Kick-off: bowing display figure

We stage shop openings and exhibitions for fashion houses, and we build and service our own show equipment. Clients keep asking for a host that greets their guests. We need a life-size humanoid display figure that stands bolted to a low stage and bows. Plan on six a year.

What it must do:
- Bow the chest at least 50 degrees from upright in no more than 3 seconds. At the bottom the arms hang plumb and the face looks down.
- Between bows, make a small greeting with shoulders, arms and left palm. It carries nothing, and only the left arm needs a hand.
- Bow once a minute through a ten-hour shop day, indoors.
- Take a 200 N push in the back, on the shoulder frame or on one shoulder blade, in any part of the bow.
- Stay in its bow when power fails or the stop is pressed. Nothing may fall hard.

Limits: 1.6 to 2.1 m tall upright, at most 550 mm wide with the arms down, and under 50 kg, so that two people can lift it.

Look: finished white body surfaces, with the working frame on view at thighs, hips and waist.

Given interfaces: the feet stand 280 mm apart. Each takes four M10 screws from under the stage, on 160 x 50 mm. A 20 mm cable hole lies on the right foot's centre line, 13 mm ahead of the rear screws. The stage cabinet supplies 24 V and 1000 W, with 100 A for 5 s, plus a control bus and two stop channels. Either channel alone must remove drive. Visitors are kept off the stage; our staff are not.

A technician must reach the electronics while the figure stands.

This is a premium product: appearance and reliability come before cost, but we don't waste money.

Our workshop and its suppliers cover welding, casting, machining, sheet metal, moulding, plastic printing, woodwork, painting and electronics assembly.

The designer's answer:

## What a bow and a push ask

I aim for 60 degrees of bow, to leave room beyond the 50. I estimate 14.4 kg above the waist and 9.1 kg in the pelvis. At full bow these lie about 0.33 m and 0.06 m ahead of the hip axis, so the hip holds 9.81 x (14.4 x 0.33 + 9.1 x 0.06) = 52 Nm. A 200 N push on a shoulder blade then acts 0.46 m above the hip and adds 93 Nm. The hip's worst case is therefore about 145 Nm.

At the ankles the same push has a lever of 1.33 m. With the weight that makes about 340 Nm, or 170 Nm a leg.

## One hinge or two

A single hip hinge would save a drive, but it would have to turn 60 degrees and hold over 60 Nm, and the back would tip like a board. I split the bow: 30 degrees at the hip and 30 at a waist axis 245 mm above it. The back then folds as a person's does.

The figure never walks, so ankles, knees and hip rolls are bolted solid. Their pins and rods are there to be seen. That leaves fifteen driven axes: hip, waist, neck, head, five in each arm and the left wrist.

## A trunk drive that can be looked at

The waist is open, so the drive is on show. An electric cylinder on an 80 mm lever would need 145 / 0.08 = 1.8 kN, and its rod would cross the gap. A belt stage would show too and would need a tensioner. I put motor, reducer and brake on the joint's own axis.

The reducer is a size 25 strain-wave unit of 120:1, rated for 140 Nm average and 217 Nm peak. The motor gives 1.4 Nm, so about 1.4 x 120 x 0.7 = 118 Nm at the joint, twice what the bow needs. A push draws on the peak torque, which the driver allows for 2 s; under a longer one the controller must close the brake. The brake holds 1.5 x 120 = 180 Nm against 145. At 20 degrees a second the motor turns at only 400 rpm.

The waist is loaded less, but it uses the same set: twelve identical joints a year are easier to build and stock than two kinds.

The reducer's crossed rollers hold one side of each joint. On the other side a 25 x 47 x 12 ball bearing has 1 mm of axial float, so the two don't fight. Two 6 mm dowels 72 mm apart carry the torque from the reducer's output hub into its plate: at 217 Nm that is 3.0 kN each, or 107 MPa, where soft steel shears at about 240. Holes drilled apart wouldn't let both dowels seat with 0.02 mm of play, so each plate is reamed together with its flange.

## Legs as an open frame

Each shin is a 40 mm square bar of 6061-T6. At the ankle dowels 28 mm of its width is left, so 170 Nm gives 170,000 / (28 x 40² / 6) = 23 MPa. The ankle block that holds it is loaded harder: its rear wall, 12 mm thick and 66 mm wide, sees about 175,000 / (66 x 12² / 6) = 110 MPa, or 126 where a bolt's thread takes 8 mm of the width, against a yield of about 240. Above the knee, two 8 mm milled plates with windows form the thigh. A welded leg would be stiff as well, but it would need straightening, and it couldn't be taken apart for service.

The hip hangers sit between milled ears at the thigh's top, with the legs splayed 4 degrees. An 8 mm pin in each rear ear carries the trunk while the M10 roll bolt goes in.

## Head, neck and arms

A servo in the head would put its weight at the end of the neck. I mount it low between the two neck bars and tilt the head through 29 mm cranks and push rods. A 56 mm drum actuator swings the neck: about 2 Nm of weight against 7.8 Nm rated.

The same drum serves scapula, shoulder pitch, shoulder roll and upper-arm twist. A level arm asks about 2.5 x 9.81 x 0.25 = 6 Nm of the shoulder's 7.8. The elbow servo sees about 0.8 x 9.81 x 0.19 = 1.5 Nm against 2. The shoulders pitch to 65 degrees, since an arm hangs plumb at 60 in the deepest bow.

These axes have no brakes. Without power the arms sink until they hang, the scapulae land on polyurethane bumpers, and the neck lands on a rubber buffer. A gap at the top of the breastbone takes the chin.

## Making six

Moulds and casting patterns can't pay at six a year. Flat pieces are laser-cut and then drilled and tapped in jigs. Pieces with seats, pockets or exact widths are milled or turned. The yokes of hip and waist each get a milled bridge, because its ends set width and squareness.

White shells are printed, most of them with walls of about 3 mm. Small ones are resin, for the surface. Those too large for our resin vat are PETG, filled and painted. Shin and calf shells are printed in three lengths, and each half of the chest in two; they are pinned, glued and painted as one, so the joints disappear.

The chest must also take a push. A rib inside each shoulder blade leads it to an aluminium post, and a buttress leads it to the edge of the shoulder shelf.

## Power, leads and stopping

Supply and control enter through the right sole and climb the leg to a two-axis driver behind the waist column, then loop on to a power board in the back. The board has five fused outlets. P-clips hold the supply on either side of hip and waist, so the bends stay where I planned them.

All drives at rated torque take 37 A, or 890 W. All at their peak take 88 A, inside the cabinet's 100 A for 5 s.

Each stop channel alone takes the torque off hip and waist and closes their brakes. It also drops one of two relays in series on the board. Absolute encoders tell every axis where it is when power returns.

## Building and reaching it

Each leg is built up from its sole. Both trunk joints, column, driver and hip cheeks make one bench assembly, which is lowered onto the rest pins. The front ears are drawn up by the roll bolts and then fixed from outside. The chest frame follows, then the shelf with neck and scapula drives, chest shell and arm on the right and then on the left, the power board and last the face.

Four screws free the back hatch that covers the board. Six free the rear band that covers the driver.

## Check against the brief

- Bow of 50 degrees in 3 s: met by calculation. The range is 60 degrees, and 25 at each joint takes 1.25 s plus ramps.
- Arms plumb, face down, greeting: met by the joint ranges, but the show in the program still leaves the arms 19 degrees off plumb. Its bow must pitch the shoulders to 29 + 28 = 57 degrees; at 30 degrees a second that takes 1.9 s plus ramps, so the bow's 2 s must grow, within the 3 s allowed, and so must the 1 s of the rise after it, as the left arm's 39 degrees back take 1.3 s plus ramps. The bow must also straighten the elbows, which stay bent 10 degrees on the left and 2 on the right. The face tips 57 + 50 + 15 = 122 degrees, so it looks down at the shins.
- Ten-hour duty: to be tested. A day's 600 bows turn each reducer's input 12,000 times, six minutes' work at 2000 rpm. Heat in the small drives is the open question.
- 200 N push: to be tested. Hip drive, brake, dowels, shins and ankle blocks hold on paper; the thigh plates' sway and the printed blade need a trial.
- Holding the bow: met by the brakes, 180 Nm against 145. The soft landing of neck and scapulae is to be tested.
- Height: met, 1.83 m. Width: met, about 470 mm over the arm leads.
- Mass: about 40 kg estimated, to be weighed.
- Stage pattern: met, M10 threads on 160 x 50 mm and the cable hole 13 mm ahead of the rear ones. Supply: met, 890 W of 1000. Stop channels: planned, but the board's circuit must still be drawn, then proved on each figure.
- White surfaces and open frame: met, except that the left hand stays in unpainted off-white resin. Palm and fingers must be painted white like the shells.
- Service access: met, through the back hatch and behind the rear band.
- Cost: not costed; to be worked out from quotes before release.

I accept one weak spot: reamed plates and flanges are matched sets and must be replaced as such. The open joints can pinch, so staff must press the stop before they reach in. As that can be forgotten, a safety mat round the figure must trip both stop channels; its width has to be worked out from the stopping time, and powered trials must then be run from off the mat. The reducer's interface and ratings, and the relay's footprint, must be checked against their makers' drawings before we order.

Not yet in the model below:
- Safety mat: holds up release.
- Relays, fuses and sockets on the power board: hold up release.
- Closing the brake under a long push: holds up release.
- Shoulder pitch, elbows and the times of bow and rise in the show: hold up release.
- White paint on the left hand: can follow, but before delivery.

design.py (build123d, millimetres) builds the pieces and their assembly, and ends with product, the parts list, where each made piece names the folder of its shop programs. Its other words: bodies: what moves as one, the first standing still; joins: how the copies of a body hold; joints: a tree, each at 0 in the pose drawn; stops: copies that meet at the end of a range; loops: pins that close a linkage; couples: gears, screws, belts and cables; cables: drawn only; order: each copy with the way it comes from, and how far; show: about six seconds of the product at work; stands: false if it is held, hung or bolted down; mounted: what a wall, door or bench holds; yearly: how many are made in a year; spec: the ratings, loads, sizes and flows of such a product; drives: what moves each axis; tools: tool points with their payload; unit: two parts of one bought reducer or screw; tolerances: datums, sizes and fits that matter, by piece. Part 1 of 4:

FILE: design.py
"""Life-size bowing display humanoid. Every link has x forward, y to its left and z up when the figure stands upright."""

import math
from collections import defaultdict, namedtuple
from contextlib import contextmanager
from functools import cache
from itertools import accumulate

from build123d import *


RIGHT, LEFT = -1, 1
SIDES = (RIGHT, LEFT)
X, Y, Z = Vector(1, 0, 0), Vector(0, 1, 0), Vector(0, 0, 1)
CUT = Mode.SUBTRACT
WALL, SEAM, SEAM_LINE = 3, 0.3, 0.6  # printed shells; width and depth of a seam that is only a line on them
LEAD_IN, SLIP, CORNER_R = 0.5, 0.05, 4.5  # chamfer on every seat and spigot; play of a pilot; a milled outline's inside corners
EDGE_BREAK = 0.3  # on the cut edges that a hand meets

# Skeleton
FOOT_Y, ANKLE_Z, SPLAY = 140, 95, 4
KNEE, THIGH_PIN, ROLL_Z = (47, 452), (35, 666), 795
HIP_X, HANGER_DROP, ABDOMEN = 66, 72, 245
HIP_Z = ANKLE_Z + ROLL_Z * math.cos(math.radians(SPLAY)) + HANGER_DROP
ROLL_Y = FOOT_Y - ROLL_Z * math.sin(math.radians(SPLAY))
SCAPULA_X, SCAPULA_Y = -84, 98
SHOULDER_X, SHOULDER_Y, SHOULDER_Z = -40, 186, 342
UPPER_ARM, FOREARM = 340, 258
NECK_X, NECK_Z, NECK = -37, 337, 186

HIP_BOW, WAIST_BOW, NECK_REST, NECK_BOW, HEAD_BOW = 17, 13, 20, 50, 15
ARM_SWING, ELBOW_BEND = {RIGHT: 24.5, LEFT: 18}, {RIGHT: 2, LEFT: 10}
HEAD_TILT = HEAD_BOW - NECK_REST

# Foot. Rows of a shell: place along it, from and to across it, half its width, fullness
SOLE_T, SOLE_HEEL, SOLE_W = 12, -80, 43
SOLE = [(SOLE_HEEL, 18, 6), (-58, 37, 20), (40, 41), (90, SOLE_W), (148, SOLE_W, 6)]
STAGE_BOLTS = [(x, y) for x in (-60, 100) for y in (-25, 25)]  # four M10 on 160 x 50, from under the stage
INLET_X, INLET_D = -47, 20
ANKLE_L, ANKLE_W, ANKLE_FLOOR, ANKLE_TOP, ANKLE_PLAY, ANKLE_MOUTH = 32, 33, 40, 76, 1, 49
FOOT_MID, FOOT_HEM, HEEL_SEAM, TOE_SEAM, FOOT_GAP = 8, 2, -56, 58, 3.5
FOOT_ROWS = [(-90, 80, 43, 3.6), (-50, 86, 44, 3.8), (0, 94, 47, 4), (46, 84, 47, 3), (62, 73, 48, 2.7), (87, 54, 50, 2.4), (115, 42, 51, 2.4), (144, 35, 50, 2.4), (208, 33, 49, 2.4)]
ANKLE_OPENING = [(-47, 120), (-47, 86, 6), (-22, 70, 40), (16, 69, 45), (42, 84, 4), (42, 120)]
TOE_SPLIT_X, TOE_SPLIT_Y = 148, 8
HEM_HOLE, INSTEP_HOLES = 2.5, [(-49, 6), (48, 6)]

# Shin
POST, POST_Z, SHIN_CABLE_WAY = 40, (-53, 345), -40
ANKLE_DOWEL, ANKLE_DOWELS = (6, 50), [(POST / 2, s * 12.5, -35.5) for s in SIDES]
KNEE_DOWEL, KNEE_DOWELS = (8, 70), [(-9, 298), (9, 337)]
DOWEL_FLOAT = 0.5  # each pair is pressed into the post; in the piece that it locates one slips into a hole, the other into a slot that lets their pitch stray so far
SHIN_SEAM, SHIN_SPLITS = 4, (136, 280)  # the shells are printed in three lengths, pegged and glued, then filled and painted as one
SHIN_PEG, SHIN_PEGS = (4, 2.5), [[(12, 29), (-6, 29.5)], [(30, 42), (-15, 42)]]  # at each joint, x and y of a pair in the shin and a pair in the calf
PEG_PLAY, SHELL_PLAY = 0.2, 0.4  # round a peg or pin in its print; more round the screws of a glued shell
PEG_FLOAT = 0.6  # one peg of each pair meets a slot that lets their pitch stray so far
TIE_SLOT = (2.5, 12, -31, 38)  # low in the calf: width, height, x and z
SHIN_ROWS = [(-16, -42, 38, 33, 2.4), (20, -45, 42, 34, 2.4), (80, -45, 41, 34, 2.4), (130, -47, 44, 38, 2.4), (180, -58, 52, 46, 2.3), (230, -64, 64, 53, 2.3),
             (280, -63, 75, 56, 2.3), (330, -53, 81, 55, 2.5), (365, -38, 83, 54, 2.8), (395, -21, 83, 54, 3.2), (432, -15, 81, 54, 3.2)]
SHIN_OUTLINE = [(-90, 2), (-40, -2, 30), (-10, -11, 30), (15, -9, 30), (55, 26), (110, 26), (110, 401), (76, 401, 40), (34, 430, 40), (6, 418, 20), (-8, 406, 5), (-10, 388, 3), (-90, 388)]

# Thigh
KNEE_PLATE_T, THIGH_T = 15, 8
THIGH_IN = POST / 2 + KNEE_PLATE_T
THIGH_OUT = THIGH_IN + THIGH_T
THIGH_REAR, THIGH_FRONT, THIGH_TOP, KNEE_FRONT = 19, 89, 772, 70
KNEE_PLATE = [(-17, 290, 4), (17, 290, 4), (22, 345, 20), (64, 395, 20), (KNEE_FRONT - 1, 440), (KNEE_FRONT - 1, 494, 6), (32, 494, 6), (32, 440, 10), (14, 418, 10), (14, 385, 20), (-17, 345, 20)]
THIGH = [(THIGH_REAR, THIGH_TOP, 2), (THIGH_FRONT, THIGH_TOP, 2), (THIGH_FRONT, 612, 60), (KNEE_FRONT, 556, 40), (KNEE_FRONT, 440, 40), (60, 402, 4), (15, 402, 4), (12, 420, 8),
         (30, 446, 10), (30, 482, 4), (13, 482, 2), (11, 640, 60), (THIGH_REAR, 705, 60)]
TRUSS_R, POCKET_DEPTH, GROOVE_DEPTH = 2.2, 3, 1
TRUSS_WINDOWS = [[(31, 638), (73, 638), (52, 610)], [(25, 631), (25, 577), (45, 604)], [(77, 631), (59, 604), (75, 579)], [(52, 597), (34, 572), (37, 550), (58, 550), (64, 580)], [(36, 756), (74, 756), (55, 736)]]
TRUSS_POCKETS = [[(33, 741), (33, 699), (51, 721)], [(77, 743), (59, 722), (77, 699)], [(55, 716), (35, 692), (75, 692)], [(33, 534), (62, 534), (62, 544), (33, 544)]]
RIB_X, RIB_L, RIB_W, RIB_Z, RIB_PITCH, RIBS = 50, 32, 2.6, 478, 6, 9
PIN_D, CAP_D, CAP_T = 16, 26, 4
PIVOT_BOSS_D, PIVOT_BOSS_H, PIVOT_BOSS_FLOOR = 38, 6, 4
# The figure is bolted to its stage and does not walk: ankles, knees and hip rolls are locked, and their links and rods stand still
LEG_ROD_D, LEG_ROD_L = 8, 90
ANKLE_ROD = {s: Location(Plane((15, s * (POST + LEG_ROD_D) / 2, POST_Z[0] + 2), x_dir=Y * s, z_dir=Z)) for s in SIDES}
KNEE_ROD = {s: Location(Plane((18, s * (THIGH_IN - LEG_ROD_D / 2), 522), x_dir=Y * -s, z_dir=-Z)) for s in SIDES}
STRUT = [(48, 468, 4), (74, 468, 4), (74, 622, 30), (44, 688, 12), (THIGH_REAR, 680, 10), (THIGH_REAR, 640, 12), (48, 600, 30)]
EAR_T, EAR_FOOT, HANGER_X = 12, 735, (THIGH_REAR + THIGH_FRONT) / 2
EAR = [(THIGH_IN - SLIP / 2, EAR_FOOT, 1), (THIGH_IN - SLIP / 2, THIGH_TOP, 1), (19, 778, 6.5), (16, 812, 14)]
KNEE_CAP_ROWS = [(398, 20, 84, 47, 3), (430, 10, 97, 51, 3), (465, 10, 102, 52, 3), (510, 10, 96, 50, 3)]
KNEE_CAP_OUTLINE = [(KNEE_FRONT, 502), (KNEE_FRONT, 445, 30), (60, 420, 3), (78, 406, 20), (120, 406), (120, 498)]
THIGH_COVER_ROWS = [(670, 44, 113, 48, 2.8), (715, 40, 120, 50, 2.8), (770, 36, 126, 51, 2.8)]
THIGH_COVER_OUTLINE = [(THIGH_FRONT, 752), (THIGH_FRONT, 678), (104, 679, 30), (140, 706), (140, 748)]
DUCT_X, DUCT_W, DUCT_Z = -1, 34, (572, 764)

# Hip and waist joints: one set of pieces, sizes along the axis from its middle
CHEEK_Y, CHEEK_T, CHEEK_R, CHEEK_BOLT_R = 74, 8, 52, 42
CHEEK_OUT, BACK_X, BRIDGE_T, BRIDGE_Z = CHEEK_Y + CHEEK_T, -75, 10, (-27, 42)
HANGER_W, PAD_W, PAD_Z, PAD_T, STEM_T, EYE = THIGH_FRONT - THIGH_REAR - 2 * EAR_T, 64, (-21, 11), 19, 16, 14
RING_R, RING_BOLT_R, FLANGE_R = 63, 58.5, 49
SPOOL, SPOOL_GROOVE, SPOOL_R, MOUTH_R, SPIGOT = 42, (-12, 26), 53, 54, 2.5
SADDLE_T, SADDLE_W, SADDLE_TOP, SADDLE_BORE_R = 8, 46, 79, 51
SADDLE_OUT = SPOOL + SADDLE_T
# The faces of the strain wave unit CSG-25-120-2UH: 107 across, 46 from output to mounting face, pilots of 86, 67 and 20, ten M5 on 96, eight M8 on 42, a keyed bore of 14
REDUCTION, GEAR_R, GEAR_BODY_R, GEAR_L, GEAR_FLANGE_T, GEAR_PILOT, GEAR_BOLT_R = 120, 53.5, 43, 46, 10, (33.5, 3), 48
OUTPUT_R, OUTPUT_PILOT, OUTPUT_BOLT_R, OUTPUT_THREAD, HUB_T, HUB_FLOOR = 29, (10, 3), 21, 12, 11, 6
OUTPUT_FACE = HUB_T - CHEEK_Y
GEAR_FACE = OUTPUT_FACE + GEAR_L
WAVE_R, WAVE_W, WAVE_HUB_R, WAVE_HUB_Z, WAVE_BORE = 30.5, 9, 13, (GEAR_FACE - 14, GEAR_FACE + 6), 14
SHAFT_KEY, KEYWAY_DEPTHS, KEY_Z, END_WASHER = (5, 14), (3, 2.3), sum(WAVE_HUB_Z) / 2, (20, 1.5, 5.3)  # DIN 6885 A
O_RING, O_RING_GROOVE, SHAFT_SEAL, SEAL_Z = (80, 2), (39.8, 42.5, 1.5), (17, 28, 5), WAVE_HUB_Z[1] + 1
STATOR_R, STATOR_Z, ROTOR_R, ROTOR_Z, ROTOR_SEAT_R = 42.5, (4, 30), 26, (9, 25), 15
MOTOR_BEARING, FRONT_BEARING_Z, REAR_BEARING_Z = (17, 30, 7), -4, 26  # 6903, sealed
WAVE_SPRING, WAVE_SPRING_GAP, WAVE_SPRING_SQUEEZE = (24, 29.5, 0.4), 1, 0.3
SUPPORT_BEARING, SUPPORT_Z, SUPPORT_FLOAT = (25, 47, 12), 58, 1  # 6005, sealed; its outer ring slides, so only the reducer's bearing holds the joint along its axis
SHIELD_R, SHIELD_Z, SHIELD_BOLT_R, SHIELD_BOSS_R = 50, (31, 35), 46, 19
BRAKE_R, BRAKE_Z, BRAKE_BORE, SHAFT_END = 28, (37, 51), 12, 50.5
CROSS_PIN, HUB_PIN_Z, PIN_SQUEEZE = (4, 24), 45, 0.02
COVER_R, COVER_BORE_R, COVER_FLANGE, COVER_CEILING, COVER_TOP, STUB_BORE_R = 35, 31.5, 5, 54, 57, 9.5
MAGNET, ENCODER, ENCODER_GAP, MAGNET_Z = (6, 2.5), (8, 3), 1, (SHAFT_END - 2, SUPPORT_Z + SUPPORT_BEARING[2])
ENCODER_Z = (MAGNET_Z[0] + MAGNET[1] + ENCODER_GAP, MAGNET_Z[1] - ENCODER_GAP - ENCODER[1])
HOLDER_Z = (ENCODER_Z[0] + 1, ENCODER_Z[1] + ENCODER[1] - 1)
NOTCH_W, HOLDER_SLOT, LEAD_R, LEAD_TURN = 10, (5, 8), 39, {"hip": -135, "waist": -45}  # the leads lie in open notches, so no plug is threaded through a hole
BOND, SEAT_PLAY, PRESS = 0.04, 0.02, 0.006  # play for retaining compound; of a bearing in its seat, a fine pilot and a dowel's loose end; a journal in its bearing, k5

# Abdomen
DECK_Z, DECK_L, DECK_W, DECK_T, DECK_SPIGOT, DECK_BORE = 66, 52, SPOOL, 10, 5, 44
DECK_TOP, COLUMN_R, COLUMN_BORE_R, COLUMN_BOLT_R, COLUMN_TUBE = DECK_Z + DECK_T, 41, 30, 35.5, 58
DRIVER_PLATE_T, DRIVER_T, DRIVER_Y, DRIVER_H = 5, 20, (-22, 40), 52  # behind the column, inside the rear band
DRIVER_X = -DECK_L - DRIVER_PLATE_T - DRIVER_T / 2
DRIVER_SOCKETS = {"motor": (0, 26), "brake": (5, 14), "motor encoder": (0, 14), "joint encoder": (-5, 14)}  # x from its middle and y: the hip's below, the waist's on top
DRIVER_INLETS = {"supply": 16, "control": 6}  # from its middle, on its right end: in below, out above
RISER_T, RISER_X, RISER_NECK_X = 8, -84, -74
RISER = [(DECK_L, 65, 2), (DECK_L, 79, 2), (-54, 79, 8), (-66, 95, 8), (-62, 176, 2), (RISER_NECK_X, 176, 2), (RISER_NECK_X, 150, 5), (RISER_X, 135, 5), (RISER_X, 74, 8), (-68, 58, 8), (-45, 58, 5), (-30, 65, 5)]
BAND_ROWS = [(80, -114, 74, 123, 2.5), (112, -103, 69, 114, 2.5), (146, -91, 62, 105, 2.5)]
BAND_OUTLINE, BAND_SEAM, BAND_LINE = [(-130, 104), (-20, 100, 200), (90, 84), (90, 140), (-130, 141)], -28, 38
CREST_ROWS = [(138, -94, 62, 105, 2.5), (165, -95, 56, 98, 2.5), (194, -90, 50, 88, 2.5)]
CREST_OUTLINE = [(-105, 160), (-70, 151, 60), (-30, 144, 100), (42, 143), (42, 150), (-35, 153, 60), (-68, 172, 60), (-105, 190)]

# Chest
BACK_T, SHELF_Z, SHELF_T, SHELF_FRONT = 8, 202, 10, 28
SHELF_TOP, BACK_FOOT = SHELF_Z + SHELF_T, -30
SPINE = [(BACK_X - 1, BACK_FOOT, 4), (-25, -44), (46, 20), (36, 70, 40), (SHELF_FRONT, SHELF_Z), (BACK_X - 1, SHELF_Z)]
SPINE_WINDOWS = [[(-46, 114, 6), (8, 114, 6), (4, 186, 6), (-46, 186, 6)]]
HOOP_X, HOOP_W, HOOP_R, HOOP_T, HOOP_H, HOOP_PAD, HOOP_Z = (-100, 78), 112, 72, 7, 10, 12, (35, -19)
MAST_T, MAST_W = 10, 28
POST_Y, POST_FRONT, POST_TOP, POST_WINDOW, POST_SEAT_Z = 52, -32, 308, (55, 56), 296  # a post on the shelf backs each shoulder blade and stops each scapula
BLADE_RIB_T, BLADE_RIB = 5, [(-124, SHELF_Z), (-124, 310, 60), (-140, 362)]  # up the inside of each shoulder blade, from its buttress past the post
CROSS_RIB_X, CROSS_RIB_Z, EDGE_RIB_X = -127, (256, POST_SEAT_Z), -131  # two ribs across it and one along the spine bring a push beside it there
SCAPULA_TRAVEL, BUMPER = (-8, 10), (12.7, 3.5)  # forward, a scapula lands on a bumper on its post
NECK_TRAVEL, STOP_R, BUFFER, HORN = (-12, 57), 40, (12, 10), (33, 49, 10)  # a buffer on the right neck bar swings between the two horns of the neck stop
BOARD_L, BOARD_W, BOARD_T, BOARD_Z, BOARD_HOLES, BOARD_LIFT = 110, 84, 1.6, 136, (50, 37), 6
BOARD_SOCKETS = {"supply": (44, -15), "control": (49, 10), "left shoulder": (-36, 27), "left elbow": (-18, 27), "neck": (0, 27), "right elbow": (18, 27), "right shoulder": (36, 27)}
PLUG_H, CONTROL_PLUG_H, RED = 20, 13, "#d0201c plastic"
SUPPLY_D, CONTROL_D, WIRE_D, MOTOR_LEAD_D, SENSOR_LEAD_D = 5, 5.5, 2.8, 4, 1.6
HATCH_W, HATCH_TOP = 72, 190  # in the back, over the power board
WEB_Y = 101  # webs tie a flank's pillars together from here out to its wall
CHEST_SPLIT = 200  # each half of the shell is printed in two, pinned and glued, then filled and painted as one
CHEST_GAP = 1  # between the shell's halves, so that each seats on its spine plate before they meet
RIM_R = 0.6  # rounds the rims where armhole, collar and hem pass through the wall at a slant
CHEST_FLANGE, CHEST_FLANGE_END, CHEST_PIN, CHEST_PINS = 4.5, 10, (3, 6), [(-135.5, -16), (-125, -88), (64.5, -16), (46, -100)]
FLANK_SEAM, FLANK_SLIT, FLANK_HOLES = -30, (20, 3.5, 1.2), [(-54, 64), (-9, 61)]  # a slit lies across each rear screw's well
CHEST_ROWS = [(44, -108, 56, 108, 2.6), (75, -120, 66, 116, 2.6), (130, -135, 75, 130, 2.7), (190, -141, 72, 138, 2.8), (255, -145, 55, 142, 2.8), (305, -146, 41, 142, 2.8), (328, -144, 24, 141, 2.8), (401, -141, 11, 140, 2.8)]
CHEST_RELIEF = [(62, 232, 45, 55, 35, 7), (0, 220, 16, 90, 90, -2)]  # y, z, half width, reach up, reach down, height
CHEST_HEM = [(-160, 82), (-100, 72, 60), (-45, 52, 120), (25, 52, 60), (95, 118), (95, 20), (-160, 20)]
ARMHOLE = [(-119, 192, 6), (18, 192, 25), (24, 270, 80), (4, 345, 50), (-32, 385, 45), (-96, 383, 45), (-121, 335, 60)]
COLLAR_AT, COLLAR_TILT, COLLAR = (-24, 0, 355), 34, (160, 92, 26)
STERNUM = [(15, 232, 15), (43, 278, 40), (43, 340)]  # the gap between the breasts, which takes the chin

# Bought drum actuators: diameter, length to the output face, output flange, bolt circle radii at the back and the front, thread, pilot
Drum = namedtuple("Drum", "d length flange rear_r front_r thread pilot")
LARGE, SMALL = Drum(56, 66, 44, 20, 16, 4, 16), Drum(42, 46, 38, 14.5, 14.5, 3, 12)
DRUM_FLANGE_T, DRUM_PILOT_H, DRUM_THREAD = 6, 2, 8
# The large drum has two XT30 2+2 sockets side by side in a flat on its case, wired alike and keyed back to back; the small one has a block with one socket toward its rear
SOCKET, SOCKET_FLAT, SOCKET_Y, SOCKET_Z, SMALL_SOCKET = (5.5, 15.5, 5), (18, 20), 4.5, 20, (8, 14, 9, 12)
PLUG, PLUG_OUTLET = (7, 17, 13), 8.5  # a plug's body, and the height at which an angled one's wires leave it
# Bought box servo: width, length, depth, axis from its end; horn; side holes from the axis
SERVO_W, SERVO_L, SERVO_D, SERVO_END, HORN_D, HORN_T, HORN_BOLT_R, SERVO_HOLES = 34, 58, 44, 14, 26, 3, 9, (10, 30)
HORN_Y, SERVO_SOCKET_Z, SERVO_LID_Z = SERVO_D / 2 + HORN_T, -5, (20, 34)

# Arm
BRACKET_T, BRACKET_R = 5, 7.5  # sheet, and inner bend radius
BRACKET_BEND = BRACKET_R + BRACKET_T
PITCH_REAR_Y, ROLL_REAR_X, ARM_PLATE_Z, ARM_PLATE_W = 74, -30, -48, 24
SHELF_REAR, SCAPULA_Z, PITCH_FACE = SCAPULA_X - LARGE.d / 2 - 1, SHELF_TOP + LARGE.length, SHOULDER_Y - PITCH_REAR_Y - LARGE.length
BUMPER_Y, STOP_SWING = POST_Y + MAST_T / 2 + BUMPER[1], math.radians(SCAPULA_TRAVEL[1])
BUMPER_X = SCAPULA_X + ((SCAPULA_Y - BUMPER_Y) * math.cos(STOP_SWING) - SCAPULA_Y + PITCH_REAR_Y - BRACKET_T) / math.sin(STOP_SWING) - BUMPER[0] / 2
PITCH_TRAVEL = (-10, 65)  # the arms hang plumb at 60 in the deepest bow
CORE_D, CORE_FLANGE_T, CORE_END, CRADLE_W, CRADLE_T, CRADLE_WEB = 20, 5, -287, 12, 3, 6
TWIST_Z, DELTOID_BORE = ARM_PLATE_Z - LARGE.length, LARGE.d + 2
DELTOID_ROWS, DELTOID_SEAM, LID_T = [(-152, -30, 32, 32, 2.3), (-128, -35, 40, 36, 2.3), (-100, -37, 44, 39, 2.4), (ARM_PLATE_Z, -38, 46, 40, 2.5)], 8, 10
SLEEVE_ROWS = [(-320, -29, 29, 26, 3), (-295, -28, 28, 26, 3), (-255, -26, 26, 26, 2.5), (-200, -27, 27, 27, 2.3), (-156, -29, 29, 29, 2.2)]
SLOT_Z, SLOT_PITCH, SLOT_H, SLOT_L, SLOTS, SERVO_WINDOW = -172, 13.5, 7, 42, 7, (44, -294)
FORK_T, FORK_BRIDGE_T, FORK_W, FORK_Z, FORK_TAPS = 3, 8, 16, -86, (8, (-22, -42), -68)
FORK_OUT = HORN_Y + FORK_T
GAUNTLET_ROWS = [(-195, -42, 33, 35, 3), (-120, -43, 34, 37, 3), (-45, -43, 32, 37, 3), (-10, -38, 30, 37, 3), (26, -33, 29, 36, 3)]
GAUNTLET_OUTLINE = [(-60, -200), (60, -200), (60, -48), (25, -28, 15), (21, 21, 20), (-22, 21, 21), (-27, -22, 15), (-60, -34)]
GAUNTLET_INNER_TOP = -34
ROD_D, ROD_X, ROD_PIN_Z, ROD_ENDS, ROD_BLOCK, ROD_BLOCK_L = 8, 7, -117, (-272, -325), 30, 44
CUFF_ROWS, CUFF_SLIT = [(-133, -31, 31, 31, 2.2), (-95, -33, 33, 36, 2.5), (-58, -34, 34, 37, 2.6)], (10, 3, 19, -86)
WRIST_Z = FORK_Z - SMALL.length
WRIST_ROWS = [(-FOREARM + 2, -18, 18, 15, 2.4), (-225, -21, 21, 18, 2.3), (-180, -25, 25, 23, 2.2), (WRIST_Z - 5, -29, 29, 28, 2.2)]
WRIST_D, WRIST_FLATS, WRIST_FLATS_Z, WRIST_TENON = 22, 12, -160, 22  # a round bar; its two flats carry the shells and turn the hand
PALM_ROWS = [(-48, -35, 29, 11, 4), (-36, -34, 29, 13, 3.4), (-18, -29, 26, 14, 2.8), (0, -18, 18, 14, 2.4)]
# Fingers and thumb are links that lap at each knuckle; they are posed once, and a screw clamps each lap
FINGER_W, FINGER_R, PHALANX, FINGERTIP, KNUCKLE_H, PEG = 14, 6.5, 22, 17, 9, (7, 9)
DIGITS = [(Pos(x, -2, PALM_ROWS[0][0] - KNUCKLE_H), bends) for x, bends in ((-27, (58, 66, 56)), (-11, (48, 67, 60)), (5, (40, 68, 62)), (21, (34, 66, 64)))]
DIGITS += [(Pos(31, -9, -27) * Rot(-25, -45, -90), (20, 25))]

# Neck
BAR_Y, BAR_T, BAR_W, BAR_END_R, ROOT_R, ROD_W = 30, 6, 10, 12, 22, 8
BAR_OUT, BAR_START = BAR_Y + BAR_T, 35
KEEL = [(0, BAR_START), (BAR_W, BAR_START), (23, BAR_START + 4, 6), (24, 128, 6), (BAR_W, 138), (0, 138)]
GUSSET = [(-16, 0), (0, -10), (30, 5, 15), (30, 45, 20), (BAR_W, 75), (0, 80), (-16, 55, 10)]  # inside the collar
LEAD_SLOT, LEAD_SLOT_AT, BUSH_WALL = (15, 10), (19, 33), 1  # in the gusset, for the head servo's lead; a rubber bush lines it
CRANK_AT, CRANK, LEVER, CRANK_T, CRANK_R = (-7, 52), 29, 36, 4, (13, 9)
NECK_BEARING, AXLE_D, AXLE_SHIM_D = (8, 16, 5), 12, 10  # 688
NECK_SEAT_D = NECK_BEARING[1] + BOND
SERVO_SEAT_T, SERVO_SEAT_Z, SPACER_D = 8, (44, 92), 10
BAR_SPACER = (2, 128)

# Head
HEAD_PLATE_Y, HEAD_PLATE_T = HORN_Y, 4
HEAD_PLATE_OUT = HEAD_PLATE_Y + HEAD_PLATE_T
HEAD_PLATE = [(-47, -7, 8), (-5, -13, 20), (36, -16, 10), (46, -50, 5), (63, -50, 5), (64, 30, 30), (76, 72, 20), (64, 98, 25), (35, 116, 50), (-6, 112, 40), (-30, 98, 20), (-46, 84, 5), (-44, 72, 5), (-30, 60, 10), (-30, 24, 12), (-47, 14, 8)]
HEAD_WINDOWS = [[(18, 40, 6), (48, 50, 6), (60, 78, 8), (28, 101, 20), (4, 97, 6), (4, 60, 6)], [(18, -2, 5), (46, 0, 5), (48, 26, 5), (20, 18, 5)]]
HEAD_SPACERS = [(55, 38), (-10, 100)]
HEAD_ROWS = [(-118, 45, 98, 14, 2.2), (-113, 20, 110, 27, 2.2), (-102, -5, 115, 40, 2.1), (-85, -20, 119, 51, 2.1), (-60, -35, 123, 61, 2.2), (-30, -50, 122, 68, 2.4), (0, -58, 123, 71, 2.5),
             (25, -62, 127, 73, 2.5), (55, -60, 122, 70, 2.4), (78, -52, 109, 62, 2.3), (95, -40, 88, 49, 2.2), (107, -22, 62, 33, 2.1), (113, 2, 36, 14, 2)]
SOCKETS = [(31, -4, 15, 9, 11, -8)]
CHIN_CREASE = [(0, -91, 18, 5, 5, -3)]  # the mask's inside follows it and the sockets, so the wall keeps its thickness
FACE_RELIEF = SOCKETS + CHIN_CREASE + [(0, -33, 8, 21, 6, 21), (13, -38, 6, 6, 4, 7), (0, -63, 17, 8, 4, 8), (0, -78, 15, 4, 6, 9), (0, -70, 23, 2.5, 2.5, -2), (0, -106, 16, 8, 8, 4),
                         (31, -5, 10, 5, 5, 4), (27, 13, 20, 8, 5, 2), (43, -30, 15, 13, 18, 4)]
MASK_OUTLINE = [(170, 125), (96, 125), (3, 18), (15, 3), (13, -28, 10), (34, -52, 15), (50, -88, 25), (96, -125), (170, -125)]
EYE_AT, EYE_SIZE, EAR_AT, EAR_SIZE, EAR_Y = (31, -5), (9, 3.5), (24, -19), (13, 23), (64, 79)
TEMPLE = [(1, 18, 3), (22, 41, 2), (-4, 54, 0.6), (34, 56, 5), (64, 88, 3), (38, 95, 10), (16, 104, 10), (-17, 86, 10), (-28, 52, 10), (-25, 39, 5)]
HALO_WALL = 6
HALO_ROWS = [(-36, -78, 102, 74, 2.4), (20, -72, 117, 80, 2.5), (60, -66, 118, 77, 2.4), (86, -57, 103, 66, 2.3), (104, -47, 79, 50, 2.2), (117, -29, 45, 28, 2)]
HALO = [(-1, -24, 3), (-18, 8, 60), (-32, 42, 80), (-37, 76, 50), (-33, 98, 30), (-22, 126), (-75, 126), (-75, 84), (-50, 78, 10), (-44, 42, 80), (-32, 14), (-64, -18, 2), (-56, -26, 2), (-27, 3), (-12, -29, 3)]

WORLD, FLIP_X, FLIP_Y, FLIP_Z = Location(), Rot(180, 0, 0), Rot(0, 180, 0), Rot(0, 0, 180)
ACROSS = Rot(-90, 0, 0)  # lays a turned piece's axis along y
FOOT = {s: Pos(0, s * FOOT_Y, 0) for s in SIDES}
TILT = {s: Pos(0, 0, ANKLE_Z) * Rot(s * SPLAY, 0, 0) for s in SIDES}
LEG = {s: FOOT[s] * TILT[s] for s in SIDES}
HIP = Pos(HIP_X, 0, HIP_Z)
PELVIS = HIP * Rot(0, HIP_BOW, 0)
WAIST = PELVIS * Pos(0, 0, ABDOMEN)
CHEST = WAIST * Rot(0, WAIST_BOW, 0)
ARM = {s: CHEST * Pos(SHOULDER_X, s * SHOULDER_Y, SHOULDER_Z) * Rot(0, -ARM_SWING[s], 0) for s in SIDES}
ELBOW_AT = Pos(0, 0, -UPPER_ARM)
ELBOW = {s: ARM[s] * ELBOW_AT * Rot(0, -ELBOW_BEND[s], 0) for s in SIDES}
NECK_FRAME = CHEST * Pos(NECK_X, 0, NECK_Z) * Rot(0, NECK_REST + NECK_BOW, 0)
HEAD_AT = Pos(0, 0, NECK) * Rot(0, HEAD_TILT, 0)
HEAD = NECK_FRAME * HEAD_AT

# Where the actuators sit in the links that carry them
SCAPULA_DRUM = {s: Pos(SCAPULA_X, s * SCAPULA_Y, SHELF_TOP) for s in SIDES}
PITCH_DRUM = {s: Pos(SHOULDER_X, s * PITCH_REAR_Y, SHOULDER_Z) * Rot(-90 * s, 0, 0) for s in SIDES}
PITCH_OUTPUT = Pos(0, PITCH_FACE + LARGE.length, 0) * Rot(90, 0, 0)
SCAPULA_SOCKET = -165  # the left case's turn from sockets to the rear: they face the open room in front of it
BUMPER_AT = {s: Location(Plane((BUMPER_X, s * (BUMPER_Y - BUMPER[1]), POST_TOP - 10), x_dir=X, z_dir=Y * s)) for s in SIDES}
ROLL_DRUM = Pos(ROLL_REAR_X, 0, 0) * Rot(0, 90, 0)
TWIST_DRUM, WRIST_DRUM = Pos(0, 0, ARM_PLATE_Z) * FLIP_X, Pos(0, 0, FORK_Z) * FLIP_X
NECK_OUTPUT = Pos(0, LARGE.length - BAR_Y, 0) * Rot(90, 0, 0)
NECK_DRUM = Pos(NECK_X, 0, NECK_Z) * NECK_OUTPUT
HEAD_SERVO = Pos(CRANK_AT[0], 0, CRANK_AT[1])
BOARD_AT = Location(Plane((BACK_X - BOARD_LIFT, 0, BOARD_Z), x_dir=-Y, z_dir=-X))
STOP_PIN_AT = Vector(0, 0, -STOP_R).rotate(Axis.Y, -NECK_REST - sum(NECK_TRAVEL) / 2)
UPPER_DECK = Pos(0, 0, ABDOMEN) * FLIP_Y

# Cable clamps, each from its screw with x toward its eye: the supply on either side of hip and waist, each elbow's lead, and the head servo's on either side of the neck
SUPPLY_BUNDLE, BRANCH_BUNDLE, CLAMP_W, CLAMP_WALL, CLAMP_FOOT, CLAMP_TAIL, CLAMP_LIFT = 12, 6.5, 9, 1.2, 2, 4, 18
THIGH_CLAMP = Location(Plane((THIGH_REAR, -11.5, 741), x_dir=-Y, z_dir=-X))
PELVIS_CLAMP = Location(Plane((43, -SADDLE_OUT - RISER_T - CLAMP_LIFT, 72), x_dir=-X, z_dir=-Y))
STANDOFF, STANDOFF_STUD = (5.5, 35), 6
WAIST_CLAMP = Location(Plane((0, -SADDLE_OUT - STANDOFF[1], ABDOMEN - DECK_Z - DECK_T / 2), x_dir=-X, z_dir=-Y))
NECK_CLAMP = Location(Plane((CRANK_AT[0] + SERVO_W / 2 + SERVO_SEAT_T, -2, 72), x_dir=-Y, z_dir=X))
POST_CLAMP = Location(Plane((-72, -POST_Y, POST_TOP + CLAMP_LIFT), x_dir=Y, z_dir=Z))
CHEST_CLAMP = Location(Plane((4, -CHEEK_OUT, 75), x_dir=X, z_dir=-Y))
ARM_CLAMP = {s: Location(Plane((SHELF_REAR, s * POST_Y, 250), x_dir=-Z, z_dir=-X)) for s in SIDES}


def clamp_eye(bore):
    return bore / 2 + CLAMP_TAIL + 1.5, bore / 2 + CLAMP_WALL


# Screws. A row gives the holes of every piece that it passes, and the places of its screws. Those in metal go in with medium threadlocker, or have a lock nut
Row = namedtuple("Row", "kind d length grip well seats nut scallop")
CAP, BUTTON, SUNK, TAPPING, DOWEL = "Cap screw", "Button screw", "Countersunk screw", "Tapping screw", "Dowel"  # a dowel slips through its grip and is pressed into what lies beyond
STANDARD = {CAP: "ISO4762 M", BUTTON: "ISO7380 M", SUNK: "ISO10642 M", TAPPING: "TAPPING "}
PITCH = {2.9: 1, 3: 0.5, 4: 0.7, 5: 0.8, 6: 1, 8: 1.25, 10: 1.5}
CLEARANCE = {2.9: 3.4, 3: 3.4, 4: 4.5, 5: 5.5, 6: 6.6, 8: 9, 10: 11}
COUNTERBORE = {2.9: 6.5, 3: 6.5, 4: 8, 5: 10, 6: 11}
CAP_HEAD = {3: 5.5, 4: 7, 5: 8.5, 6: 10, 8: 13, 10: 16}
BUTTON_HEAD = {3: (5.7, 1.65), 4: (7.6, 2.2), 5: (9.5, 2.75), 6: (10.5, 3.3), 8: (14, 4.4)}
KEY = {2.9: 2, 3: 2, 4: 2.5, 5: 3, 6: 4, 8: 5, 10: 8}
NUT = {6: (10, 5.2, 7), 8: (13, 6.8, 9.2), 10: (16, 8.4, 11.4)}
PILOT_HOLE, RUN_OUT_W, BOSS_R, DEEP = 2.4, 4, 5.2, 90


def row(kind, d, length, grip, way, points, well=0, both=False, nut=False, scallop=None):
    """Screws whose heads bear at the points and face that way; grip is what they clear before the thread; both repeats them across y = 0.
    scallop: beside a shell's wall, the direction in which boss and well run out through it."""
    seats = [(Vector(p), way) for p in points]
    seats += [(Vector(p.X, -p.Y, p.Z), Vector(w.X, -w.Y, w.Z)) for p, w in seats if both]
    return Row(kind, d, length, grip, well, [Location(Plane(p, x_dir=scallop and (math.copysign(scallop.X, p.X), math.copysign(scallop.Y, p.Y), scallop.Z), z_dir=w)) for p, w in seats], nut, bool(scallop))


def moved(screws, at):
    return screws._replace(seats=[at * seat for seat in screws.seats])


def radial(screws, count):
    return screws._replace(seats=[Rot(0, 0, 360 * k / count) * seat for k in range(count) for seat in screws.seats])


def circle(r, count, z, start=0):
    return [(r * math.cos(a), r * math.sin(a), z) for k in range(count) for a in [math.radians(start + 360 * k / count)]]


def behind(drum, at, t):
    """Screws through a plate of thickness t into the back of an actuator."""
    return moved(row(CAP, drum.thread, 2 * ((t + drum.thread + 3) // 2), t, -Z, circle(drum.rear_r, 4, -t, 45)), at)


def ahead(drum, at, t):
    """Screws through a plate of thickness t into an actuator's output."""
    return moved(row(CAP, drum.thread, 2 * ((t + drum.thread + 3) // 2), t, Z, circle(drum.front_r, 4, drum.length + t, 45)), at)


SOLE_SCREWS = row(SUNK, 8, 25, SOLE_T, -Z, [(x, y, 0) for x in (-22, 22) for y in (-18, 18)])
INLET_SCREWS = row(BUTTON, 3, 8, 3, Z, [(INLET_X, 15, SOLE_T + 3)], both=True)
ANKLE_BOLTS = row(CAP, 8, 50, POST, X, [(POST / 2, 0, z) for z in (-44, -27)])
INSTEP_SCREWS = row(BUTTON, 3, 12, 7, Y, [(x, ANKLE_W + 7, z) for x in (-26, 26) for z in (35, 63)], DEEP, both=True)
ARCH_SCREW = row(TAPPING, 2.9, 19, 10, -Y, [(49, -10, 73)], DEEP)
TOE_SCREWS = row(BUTTON, 3, 10, 4, Y, [(x, SOLE_W + 4, 7.5) for x in (105, 135)], DEEP, both=True)
HEEL_SCREWS = row(BUTTON, 3, 10, 4, -X, [(SOLE_HEEL - 4, 9, 7.5)], DEEP, both=True)
SHIN_SCREWS = row(BUTTON, 3, 12, 8, X, [(POST / 2 + 8, 12, z) for z in (90, 168, 245)], DEEP, both=True)
CALF_SCREWS = row(TAPPING, 2.9, 19, 10, X, [(SHIN_SEAM + 10, y, z) for y, z in ((27.5, 72), (43, 203), (46, 345))], DEEP, both=True, scallop=Y)
KNEE_BOLTS = row(CAP, 8, 80, 2 * THIGH_IN, -Y, [(0, -THIGH_IN, z) for z in (308, 327)], nut=True)
KNEE_SCREWS = row(SUNK, 6, 20, THIGH_T, Y, [(x, THIGH_OUT, 413) for x in (27, 50)], both=True)
STRUT_SCREWS = row(SUNK, 6, 25, KNEE_PLATE_T, Y, [(58, THIGH_IN, 482)], both=True)
PIN_SCREW = row(SUNK, 6, 16, CAP_T, Z, [(0, 0, THIGH_OUT + CAP_T)])
BOSS_SCREW = row(SUNK, 6, 20, CAP_T + PIVOT_BOSS_FLOOR, Z, [(0, 0, THIGH_OUT + PIVOT_BOSS_FLOOR + CAP_T)])
LEG_ROD_SCREWS = row(BUTTON, 3, 12, LEG_ROD_D, X, [(LEG_ROD_D / 2, 0, z) for z in (6, 23)])
EAR_X, EAR_Z = (THIGH_REAR + EAR_T / 2, THIGH_FRONT - EAR_T / 2), (743, 763)
EAR_SCREWS = row(BUTTON, 6, 20, THIGH_T, Y, [(EAR_X[0], THIGH_OUT, z) for z in EAR_Z], both=True)
EAR_BOLTS = {s: row(CAP, 6, 100, 2 * THIGH_OUT, Y * s, [(EAR_X[1], s * THIGH_OUT, z) for z in EAR_Z], nut=True) for s in SIDES}  # from outside, once the roll bolt has drawn the front ear onto the hanger
KNEE_CAP_SCREWS = row(BUTTON, 3, 10, 5, X, [(KNEE_FRONT + 5, THIGH_OUT - THIGH_T / 2, z) for z in (463, 484)], DEEP, both=True, scallop=Y)
COVER_SCREWS = row(BUTTON, 3, 10, 5, X, [(THIGH_FRONT + 5, THIGH_OUT - THIGH_T / 2, z) for z in (696, 728)], DEEP, both=True, scallop=Y)
DUCT_SCREWS = row(BUTTON, 3, 12, 6, -X, [(THIGH_REAR - 6, 8, z) for z in (652, 753)], DEEP, both=True)
ROLL_BOLT = row(CAP, 10, 85, THIGH_FRONT - THIGH_REAR, X, [(THIGH_FRONT, 0, ROLL_Z)], nut=True)
REST_PIN = row(DOWEL, 8, 55, 55 - EAR_T, X, [(THIGH_REAR + 55, 0, ROLL_Z - (EYE + 8 / 2) / math.cos(math.radians(SPLAY)))])  # the hanger stands on it while the roll bolt goes in
HANGER_AT = {RIGHT: Pos(HANGER_X - HIP_X, 0, 0), LEFT: Pos(HANGER_X - HIP_X, 0, 0) * FLIP_Z}
HANGER_SCREWS = row(CAP, 6, 16, 9, -Y, [(x, -CHEEK_OUT - 9, z) for x in (-14, 14) for z in (0, -31)], 12)
HANGER_DOWELS = row(DOWEL, 8, 20, CHEEK_T, Y, [(s * 25, -CHEEK_Y, -11) for s in SIDES])  # each hanger is bolted to its cheek, reamed with it and kept with it
BRIDGE_SCREWS = row(CAP, 5, 20, CHEEK_T, Y, [(BACK_X + BRIDGE_T / 2, CHEEK_OUT, -20 + 14 * k) for k in range(5)], both=True)
OUTPUT_BOLTS = [(x, CHEEK_OUT, z) for x, z, _ in circle(CHEEK_BOLT_R, 16, 0)]
SPINE_SCREWS = row(CAP, 4, 16, CHEEK_T, Y, OUTPUT_BOLTS, both=True)
CHEEK_SCREWS = row(CAP, 4, 16, CHEEK_T, Y, OUTPUT_BOLTS[:8] + OUTPUT_BOLTS[13:], both=True)  # the hanger covers five places
FLANGE_DOWELS = row(DOWEL, 6, 16, CHEEK_T, Y, [(x, CHEEK_OUT, z) for x, z, _ in circle(36, 2, 0, -1.5 * 360 / len(OUTPUT_BOLTS))], both=True)  # each plate is bolted to its flange, reamed with it and kept with it
RING_SCREWS = row(CAP, 5, 16, SADDLE_T, -Y, [(x, -SADDLE_OUT, z) for x, z, _ in circle(RING_BOLT_R, 8, 0, 22.5)])
GEAR_SCREWS = row(CAP, 5, 20, GEAR_FLANGE_T, -Z, circle(GEAR_BOLT_R, 10, GEAR_FACE - GEAR_FLANGE_T))
HUB_SCREWS = row(BUTTON, 8, 16, HUB_FLOOR, -Z, circle(OUTPUT_BOLT_R, 8, OUTPUT_FACE - HUB_FLOOR))
WAVE_SCREW = row(CAP, 5, 16, END_WASHER[1], -Z, [(0, 0, WAVE_HUB_Z[0] - END_WASHER[1])])
END_SCREWS = row(CAP, 4, 16, SHIELD_Z[1] - SHIELD_Z[0] + COVER_FLANGE, Z, circle(SHIELD_BOLT_R, 4, SHIELD_Z[1] + COVER_FLANGE, 45))
SHIELD_SCREWS = row(SUNK, 3, 8, SHIELD_Z[1] - SHIELD_Z[0], Z, circle(SHIELD_BOLT_R, 2, SHIELD_Z[1], 90))
BRAKE_SCREWS = row(BUTTON, 3, 20, BRAKE_Z[1] - BRAKE_Z[0], Z, circle(24, 3, BRAKE_Z[1], 60))
DECK_MID = DECK_Z + DECK_T / 2
SADDLE_SCREWS = row(SUNK, 5, 20, SADDLE_T, -Y, [(s * 10, -SADDLE_OUT, DECK_MID) for s in SIDES])
SADDLE_DOWELS = row(DOWEL, 6, 16, SADDLE_T, -Y, [(s * 39, -SADDLE_OUT, DECK_MID) for s in SIDES])  # each saddle is bolted to its motor housing and its deck, reamed with the deck and kept with it
COLUMN_SCREWS = radial(row(CAP, 6, 20, DECK_T, -Z, [circle(COLUMN_BOLT_R, 1, DECK_Z, a)[0] for a in (-35, 0, 35)]), 2)
COLUMN_DOWEL = row(DOWEL, 6, 16, 8, -Z, [(0, COLUMN_BOLT_R, DECK_TOP - 8)], DECK_T)
RISER_SCREWS = row(CAP, 4, 25, RISER_T + SADDLE_T, Y, [(s * 20, SADDLE_OUT + RISER_T, DECK_MID) for s in SIDES], both=True)
DRIVER_PLATE_SCREWS = row(CAP, 4, 12, DRIVER_PLATE_T, -X, [(-DECK_L - DRIVER_PLATE_T, 14, z) for z in (DECK_MID, ABDOMEN - DECK_MID)], both=True)
DRIVER_SCREWS = row(CAP, 3, 25, DRIVER_T, -X, [(DRIVER_X - DRIVER_T / 2, y, ABDOMEN / 2 + s * (DRIVER_H / 2 - 4)) for y in (DRIVER_Y[0] + 5, DRIVER_Y[1] - 5) for s in SIDES])
BAND_SCREWS = row(BUTTON, 3, 12, 5, -X, [(RISER_X - 5, SADDLE_OUT + RISER_T / 2, 120)], DEEP, both=True)
BELT_SCREWS = row(TAPPING, 2.9, 19, 10, X, [(BAND_SEAM + 10, y, z) for y, z in ((107, 112), (102, 130))], DEEP, both=True, scallop=Y.rotate(Axis.X, 15))
BUCKLE_SCREW = row(BUTTON, 3, 12, 6, X, [(COLUMN_R + 6, 0, ABDOMEN / 2)], DEEP)
CREST_SCREWS = row(BUTTON, 3, 12, 5, -X, [(RISER_NECK_X - 5, SADDLE_OUT + RISER_T / 2, 167)], DEEP, both=True)
BACK_SCREWS = row(BUTTON, 4, 16, CHEEK_T, Y, [(BACK_X + BACK_T / 2, CHEEK_OUT, z) for z in (-8, 8, 24, 125, 185)], both=True)
HOOP_SCREWS = row(BUTTON, 4, 30, BACK_X - HOOP_X[0], -X, [(HOOP_X[0], 30, 0)], both=True)
SHELF_SCREWS = row(CAP, 4, 20, SHELF_T, Z, [(x, CHEEK_Y + CHEEK_T / 2, SHELF_TOP) for x in (-45, -15, 15)], both=True)
MAST_Y = LARGE.length - BAR_Y
MAST_SCREWS = row(CAP, 5, 20, SHELF_T, -Z, [(NECK_X + x, MAST_Y + MAST_T / 2, SHELF_Z) for x in (-18, 0, 18)])
STOP_Y = 1 - BAR_Y
STOP_SCREWS = moved(MAST_SCREWS, Pos(0, STOP_Y - MAST_Y, 0))
STOP_PIN = row(DOWEL, 8, 20, 20 - BAR_T, Y, [STOP_PIN_AT + Y * (20 - BAR_OUT)])
BOARD_SCREWS = row(BUTTON, 3, 12, BOARD_T + BOARD_LIFT, Z, [(s * BOARD_HOLES[0], t * BOARD_HOLES[1], BOARD_T) for s in SIDES for t in SIDES])
CHEST_PILLARS = [(-58, 184), (-58, 148), (-58, 104), (-8, 100), (18, 165)]
CHEST_SCREWS = row(BUTTON, 3, 12, 6, Y, [(x, CHEEK_OUT + 6, z) for x, z in CHEST_PILLARS], DEEP, both=True)
BUTTRESS_Y = (POST_Y - 2, 76)
YOKE_SCREWS = row(BUTTON, 3, 12, 6, -X, [(SHELF_REAR - 6, y, SHELF_Z + SHELF_T / 2) for y in BUTTRESS_Y], DEEP, both=True)  # their buttress leads a push in the back straight into the shelf
BLADE_SCREWS = row(BUTTON, 3, 12, 6, -X, [(SHELF_REAR - 6, POST_Y, POST_SEAT_Z)], DEEP, both=True)
POST_SCREWS = row(CAP, 5, 20, SHELF_T, -Z, [(x, POST_Y, SHELF_Z) for x in (-100, -45)], both=True)
HATCH_SCREWS = row(BUTTON, 3, 12, 6, -X, [(BACK_X - 6, 64, z) for z in (96, 174)], DEEP, both=True)
DELTOID_SCREWS = row(TAPPING, 2.9, 19, 10, X, [(DELTOID_SEAM + 10, 34, z) for z in (-70, -104)], DEEP, both=True, scallop=Y)
LID_SCREWS = row(TAPPING, 2.9, 13, BRACKET_T, Z, [(-27, 18.5, ARM_PLATE_Z + BRACKET_T)], both=True)
SLEEVE_SCREWS = row(BUTTON, 3, 12, 7, X, [(CORE_D / 2 + 7, 0, z) for z in (-163, -272)], DEEP)
CORE_SCREWS = row(BUTTON, 4, 16, CRADLE_WEB, -Z, [(0, 5.5, CORE_END - CRADLE_WEB)], both=True)
CORE_DOWELS = row(DOWEL, 4, 14, CRADLE_WEB, -Z, [(s * 6.5, 0, CORE_END - CRADLE_WEB) for s in SIDES])  # they carry the arm's twist; core and cradle are reamed in one jig
CRADLE_SCREWS = radial(row(BUTTON, 3, 8, CRADLE_T, X, [(SERVO_W / 2 + CRADLE_T, 0, z) for z in SERVO_HOLES]), 2)
HORN_BOLTS = [(x, z) for x, z, _ in circle(HORN_BOLT_R, 4, 0, 45)]
FORK_SCREWS = row(BUTTON, 3, 6, FORK_T, Y, [(x, FORK_OUT, z) for x, z in HORN_BOLTS], both=True)

FORK_BRIDGE_SCREWS = row(BUTTON, 3, 10, FORK_T, Y, [(s * 5, FORK_OUT, FORK_Z + FORK_BRIDGE_T / 2) for s in SIDES], both=True)
GAUNTLET_SCREWS = row(BUTTON, 3, 8, 5, -Y, [(s * FORK_TAPS[0], -FORK_OUT - 5, z) for s in SIDES for z in FORK_TAPS[1]], DEEP)
EDGE_SCREWS = row(TAPPING, 2.9, 19, 10, -Y, [(x, -10, z) for x in (-36, 26.5) for z in (-62, -135, -183)] + [(-35.5, -10, -42)], DEEP, scallop=X)
ROD_SCREWS = row(BUTTON, 3, 25, 17, -Y, [(s * ROD_X, -21, ROD_PIN_Z) for s in SIDES], DEEP)
CUFF_SCREWS = row(BUTTON, 3, 8, 5, -Y, [(s * FORK_TAPS[0], -FORK_OUT - 5, FORK_TAPS[2]) for s in SIDES], DEEP)
WRIST_SCREWS = row(BUTTON, 3, 10, 5, -Y, [(s * 6.5, -WRIST_FLATS / 2 - 5, z) for s in SIDES for z in (-174, -189)], DEEP)
HAND_SCREWS = row(BUTTON, 3, 12, 4, -Y, [(s * 6, -WRIST_FLATS / 2 - 4, -FOREARM - 14) for s in SIDES], DEEP)
FINGER_SCREW = row(TAPPING, 2.9, 9.5, 3, X, [(3, 0, 0)], FINGER_W)
SEAT_X = CRANK_AT[0] + SERVO_W / 2
SEAT_SCREWS = row(BUTTON, 4, 16, BAR_T, Y, [(SEAT_X + SERVO_SEAT_T / 2, BAR_OUT, z) for z in (52, 84)], both=True)
SERVO_SCREWS = row(BUTTON, 3, 12, SERVO_SEAT_T, X, [(SEAT_X + SERVO_SEAT_T, 0, CRANK_AT[1] + z) for z in SERVO_HOLES])
CRANK_SCREWS = row(SUNK, 3, 8, CRANK_T, -Y, [(x, -HORN_Y - CRANK_T, z) for x, z in HORN_BOLTS])
AXLE_SCREW = row(BUTTON, 5, 16, 0, Z, [(0, 0, BAR_Y + NECK_BEARING[2])])  # clamps inner ring, shim and plate to the axle's shoulder
SPACER_SCREW = row(BUTTON, 4, 16, BAR_T, Z, [(0, 0, BAR_OUT)])
SKULL_SCREW = row(BUTTON, 4, 10, HEAD_PLATE_T, Z, [(0, 0, HEAD_PLATE_OUT)])
MASK_SCREWS = row(BUTTON, 3, 12, 8, Y, [(55, HEAD_PLATE_OUT + 8, z) for z in (-8, -25, -42)], DEEP, both=True)
TEMPLE_SCREWS = row(BUTTON, 3, 12, 8, Y, [(x, HEAD_PLATE_OUT + 8, z) for x, z in ((2, 34), (-8, 72))], DEEP, both=True)
CLAMP_SCREW = row(BUTTON, 3, 8, CLAMP_FOOT, Z, [(0, 0, CLAMP_FOOT)])
LIFTED_CLAMP_SCREW = CLAMP_SCREW._replace(length=25, grip=CLAMP_FOOT + CLAMP_LIFT)
STANDOFF_TAP = row(CAP, 3, SADDLE_T, 0, -Y, [(0, -SADDLE_OUT, DECK_MID)])
HALO_SCREWS = row(BUTTON, 3, 8, 4, Y, [(-41, HEAD_PLATE_OUT + 4, 82)], DEEP, both=True, scallop=X.rotate(Axis.Y, -30))


# Sketch planes, outlines and lofts


def side(y):
    """For sketches in x and z, extruded toward -y."""
    return Plane((0, y, 0), x_dir=X, z_dir=-Y)


def front(x):
    """For sketches in y and z, extruded toward +x."""
    return Plane((x, 0, 0), x_dir=Y, z_dir=X)


def outline(points):
    """A closed outline through the points; a third number rounds that corner."""
    ends, edges = [], []
    for before, here, after in zip(points[-1:] + points, points, points[1:] + points[:1]):
        p = Vector(here[:2])
        a, b = (Vector(before[:2]) - p).normalized(), (Vector(after[:2]) - p).normalized()
        if len(here) == 2:
            ends.append((p, p))
            continue
        half = math.radians(a.get_angle(b)) / 2
        ends.append((p + a * here[2] / math.tan(half), p + b * here[2] / math.tan(half)))
        edges.append(Edge.make_three_point_arc(ends[-1][0], p + (a + b).normalized() * (here[2] / math.sin(half) - here[2]), ends[-1][1]))
    edges += [Edge.make_line(a[1], b[0]) for a, b in zip(ends, ends[1:] + ends[:1])]
    face = Face(Wire(edges))
    return face if face.normal_at().Z > 0 else -face


def rounded(points, r):
    return outline([(*p, r) for p in points])


def inside_corners():
    """The sharp hollow corners of the sketch in hand."""
    around = lambda v: [Vector(v) + Vector(0.5, 0).rotate(Axis.Z, a) for a in range(3, 360, 10)]
    return [v for v in vertices() if sum(map(face().is_inside, around(v))) > 19]


def feather_edges():
    """The edges of the piece in hand at which two faces meet at under 45 degrees."""
    normals = defaultdict(list)
    for skin in faces():
        for rim in skin.edges():
            normals[rim].append(skin.normal_at(rim @ 0.5))
    return [rim for rim, pair in normals.items() if pair[0].get_angle(-pair[-1]) < 45]


def both_ways(points, axis):
    """Half an outline, completed by its mirror image in that coordinate."""
    return points + [tuple(-v if k == axis else v for k, v in enumerate(p)) for p in reversed(points)]


def through(points, reach=200):
    """A side view, drawn out through the whole width."""
    return Solid.extrude(side(reach) * outline(points), -Y * 2 * reach)


def slab(x=(-400, 400), y=(-400, 400), z=(-900, 900)):
    return Solid.make_box(*(max(v) - min(v) for v in (x, y, z)), Plane((min(x), min(y), min(z))))


def rod(d, start, end):
    way = Vector(end) - Vector(start)
    return Solid.make_cylinder(d / 2, way.length, Plane(start, z_dir=way))


def turned(points):
    """Revolves (radius, z) about z; a third number chamfers that corner."""
    corners = []
    for before, here, after in zip(points[-1:] + points, points, points[1:] + points[:1]):
        p = Vector(here[:2])
        corners += [p] if len(here) == 2 else [p + (Vector(q[:2]) - p).normalized() * here[2] for q in (before, after)]
    return Solid.revolve(side(0) * Face(Wire.make_polygon(corners)), 360, Axis.Z)


def tube(inner, outer, z0, z1):
    return turned([(inner, z0), (outer, z0), (outer, z1), (inner, z1)])


def ring(inner, outer, z0, z1):
    """A tube with its edges broken."""
    return turned([(r, z, 0.3) for r, z in ((inner, z0), (outer, z0), (outer, z1), (inner, z1))])


def section(z, x0, x1, half, n, relief=()):
    """A closed curve round z. n: 2 is an ellipse, 4 nearly square. relief raises or sinks its front."""
    count, points = (64 if len(relief) > 4 else 32 if relief else 20), []
    for k in range(count):
        t = 2 * math.pi * (k + 0.5) / count - math.pi
        t -= 0.7 * math.sin(t) * (len(relief) > 4)
        r = (abs(math.cos(t)) ** n + abs(math.sin(t)) ** n) ** (-1 / n)
        x, y = (x0 + x1) / 2 + (x1 - x0) / 2 * r * math.cos(t), half * r * math.sin(t)
        for at_y, at_z, wide, up, down, high in relief if math.cos(t) > 0 else ():
            x += high * math.exp(-(((abs(y) - at_y) / wide) ** 2) - ((z - at_z) / (up if z > at_z else down)) ** 2) * min(1, 3 * math.cos(t))
        points.append(Vector(x, y, z))
    return Wire([Edge.make_spline(points, periodic=True, parameters=list(range(count + 1)))])


def closing(end, depth, narrow):
    """Rows that close an end over depth; narrow is 1 for a dome and less for a barrel."""
    z, x0, x1, half, n = end
    mid = (x0 + x1) / 2
    return [(z + depth * (1 - math.sqrt(1 - f * f)), mid + (x0 - mid) * f, mid + (x1 - mid) * f, half * (1 - narrow * (1 - f)), n) for f in (0.15, 0.3, 0.5, 0.7, 0.85, 0.95, 1)]


def even(rows, step):
    """Rows at even steps, on curves that pass through the given ones and never overshoot them."""
    steps = [math.hypot(b[0] - a[0], max(abs(v - u) for u, v in zip(a[1:4], b[1:4]))) for a, b in zip(rows, rows[1:])]
    rates = [[(v - u) / h for u, v in zip(a, b)] for a, b, h in zip(rows, rows[1:], steps)]
    slopes = [rates[0], *([2 * p * q / (p + q) if p * q > 0 else 0 for p, q in zip(a, b)] for a, b in zip(rates, rates[1:])), rates[-1]]
    starts, count, out = [0, *accumulate(steps)], max(round(sum(steps) / step), 12), []
    for i in range(count + 1):
        s = i * starts[-1] / count
        k = max(k for k in range(len(steps)) if starts[k] <= s)
        t, h = (s - starts[k]) / steps[k], steps[k]
        out.append([(1 + 2 * t) * (1 - t) ** 2 * a + t * (1 - t) ** 2 * h * p + t * t * (3 - 2 * t) * b + t * t * (t - 1) * h * q for a, b, p, q in zip(rows[k], rows[k + 1], slopes[k], slopes[k + 1])])
    return out


def body(rows, wall=0, start=None, end=None, relief=(), step=18, past=1):
    """A smooth solid along z. start, end: (depth, narrow) closes that end. With wall: the room inside, which runs past an open end."""
    if wall:
        pairs = list(zip(rows[:1] + rows, rows[1:] + rows[-1:]))
        rows = [(r[0], *(r[i] + sign * wall * math.hypot(1, (b[i] - a[i]) / (b[0] - a[0])) for i, sign in ((1, 1), (2, -1), (3, -1))), r[4]) for r, (a, b) in zip(rows, pairs)]
    for way, how in ((1, start), (-1, end)):
        first, *rest = rows[::way]
        first = (first[0] + way * (wall if how else -past * bool(wall)), *first[1:])
        rows = ((closing(first, way * (how[0] - wall), how[1]) if how else [first]) + rest)[::way]
    return Solid.make_loft([section(*r, relief) for r in even(rows, step)])


def scallop(r, foot):
    """A round-nosed slot along z that is open toward +x."""
    return Solid.extrude(Pos(0, 0, foot) * Face(Wire([Edge.make_three_point_arc((0, r), (-r, 0), (0, -r)), *Wire.make_polygon([(0, -r), (20, -r), (20, r), (0, r)], close=False).edges()])), Z * (DEEP - foot))


def holes(*rows):
    """Cuts the rows' counterbores, clearance holes and threads from the piece in hand."""
    tools = []
    for r in rows:
        if r.kind == DOWEL:
            loose, top, floor = (r.d + SEAT_PLAY) / 2, r.well + 1, -r.length - 1
            tools += [turned([(0, top), (loose, top), (loose, -r.grip), (r.d / 2, -r.grip), (r.d / 2, floor), (0, floor - 0.3 * r.d)]).moved(seat) for seat in r.seats]
            continue
        clear, pitch, tip = CLEARANCE[r.d] / 2, PITCH[r.d], -r.length - 2 * PITCH[r.d]
        if r.kind == SUNK:
            steps = [(1.12 * r.d + 0.8, 0.8), (clear, clear - 1.12 * r.d)]
        else:
            steps = [(COUNTERBORE[r.d] / 2, r.well), (COUNTERBORE[r.d] / 2, 0), (clear, 0)] if r.well and not r.scallop else [(clear, 0.5)]
        steps.append((clear, -r.grip))
        if r.kind == TAPPING:
            steps += [(PILOT_HOLE / 2, -r.grip), (PILOT_HOLE / 2, tip)]
        elif not r.nut:
            steps += [(r.d / 2, -r.grip), (r.d / 2, tip), ((r.d - pitch) / 2, tip), ((r.d - pitch) / 2, tip - 2 * pitch)]
        tool = turned([(0, steps[0][1]), *steps, (0, steps[-1][1])])
        tool = tool.moved(Rot(0, 0, 37)) + scallop(COUNTERBORE[r.d] / 2, 0) if r.scallop else tool.moved(Rot(0, 0, 37))
        tools += [tool.moved(seat) for seat in r.seats]
    add(tools, mode=CUT)


def bosses(screws, depth=None):
    """Pillars round a row's screws, from the face that they bear on out through a shell's wall."""
    foot = -(depth or screws.grip)
    boss = scallop(BOSS_R, foot) if screws.scallop else tube(0, BOSS_R, foot, DEEP).moved(Rot(0, 0, 53))
    return [boss.moved(seat) for seat in screws.seats]


def run_outs(screws):
    """Beyond a row's tips its pilot holes run out through the shell as slits."""
    return [scallop(RUN_OUT_W / 2, screws.length + 1).moved(seat * FLIP_X) for seat in screws.seats]
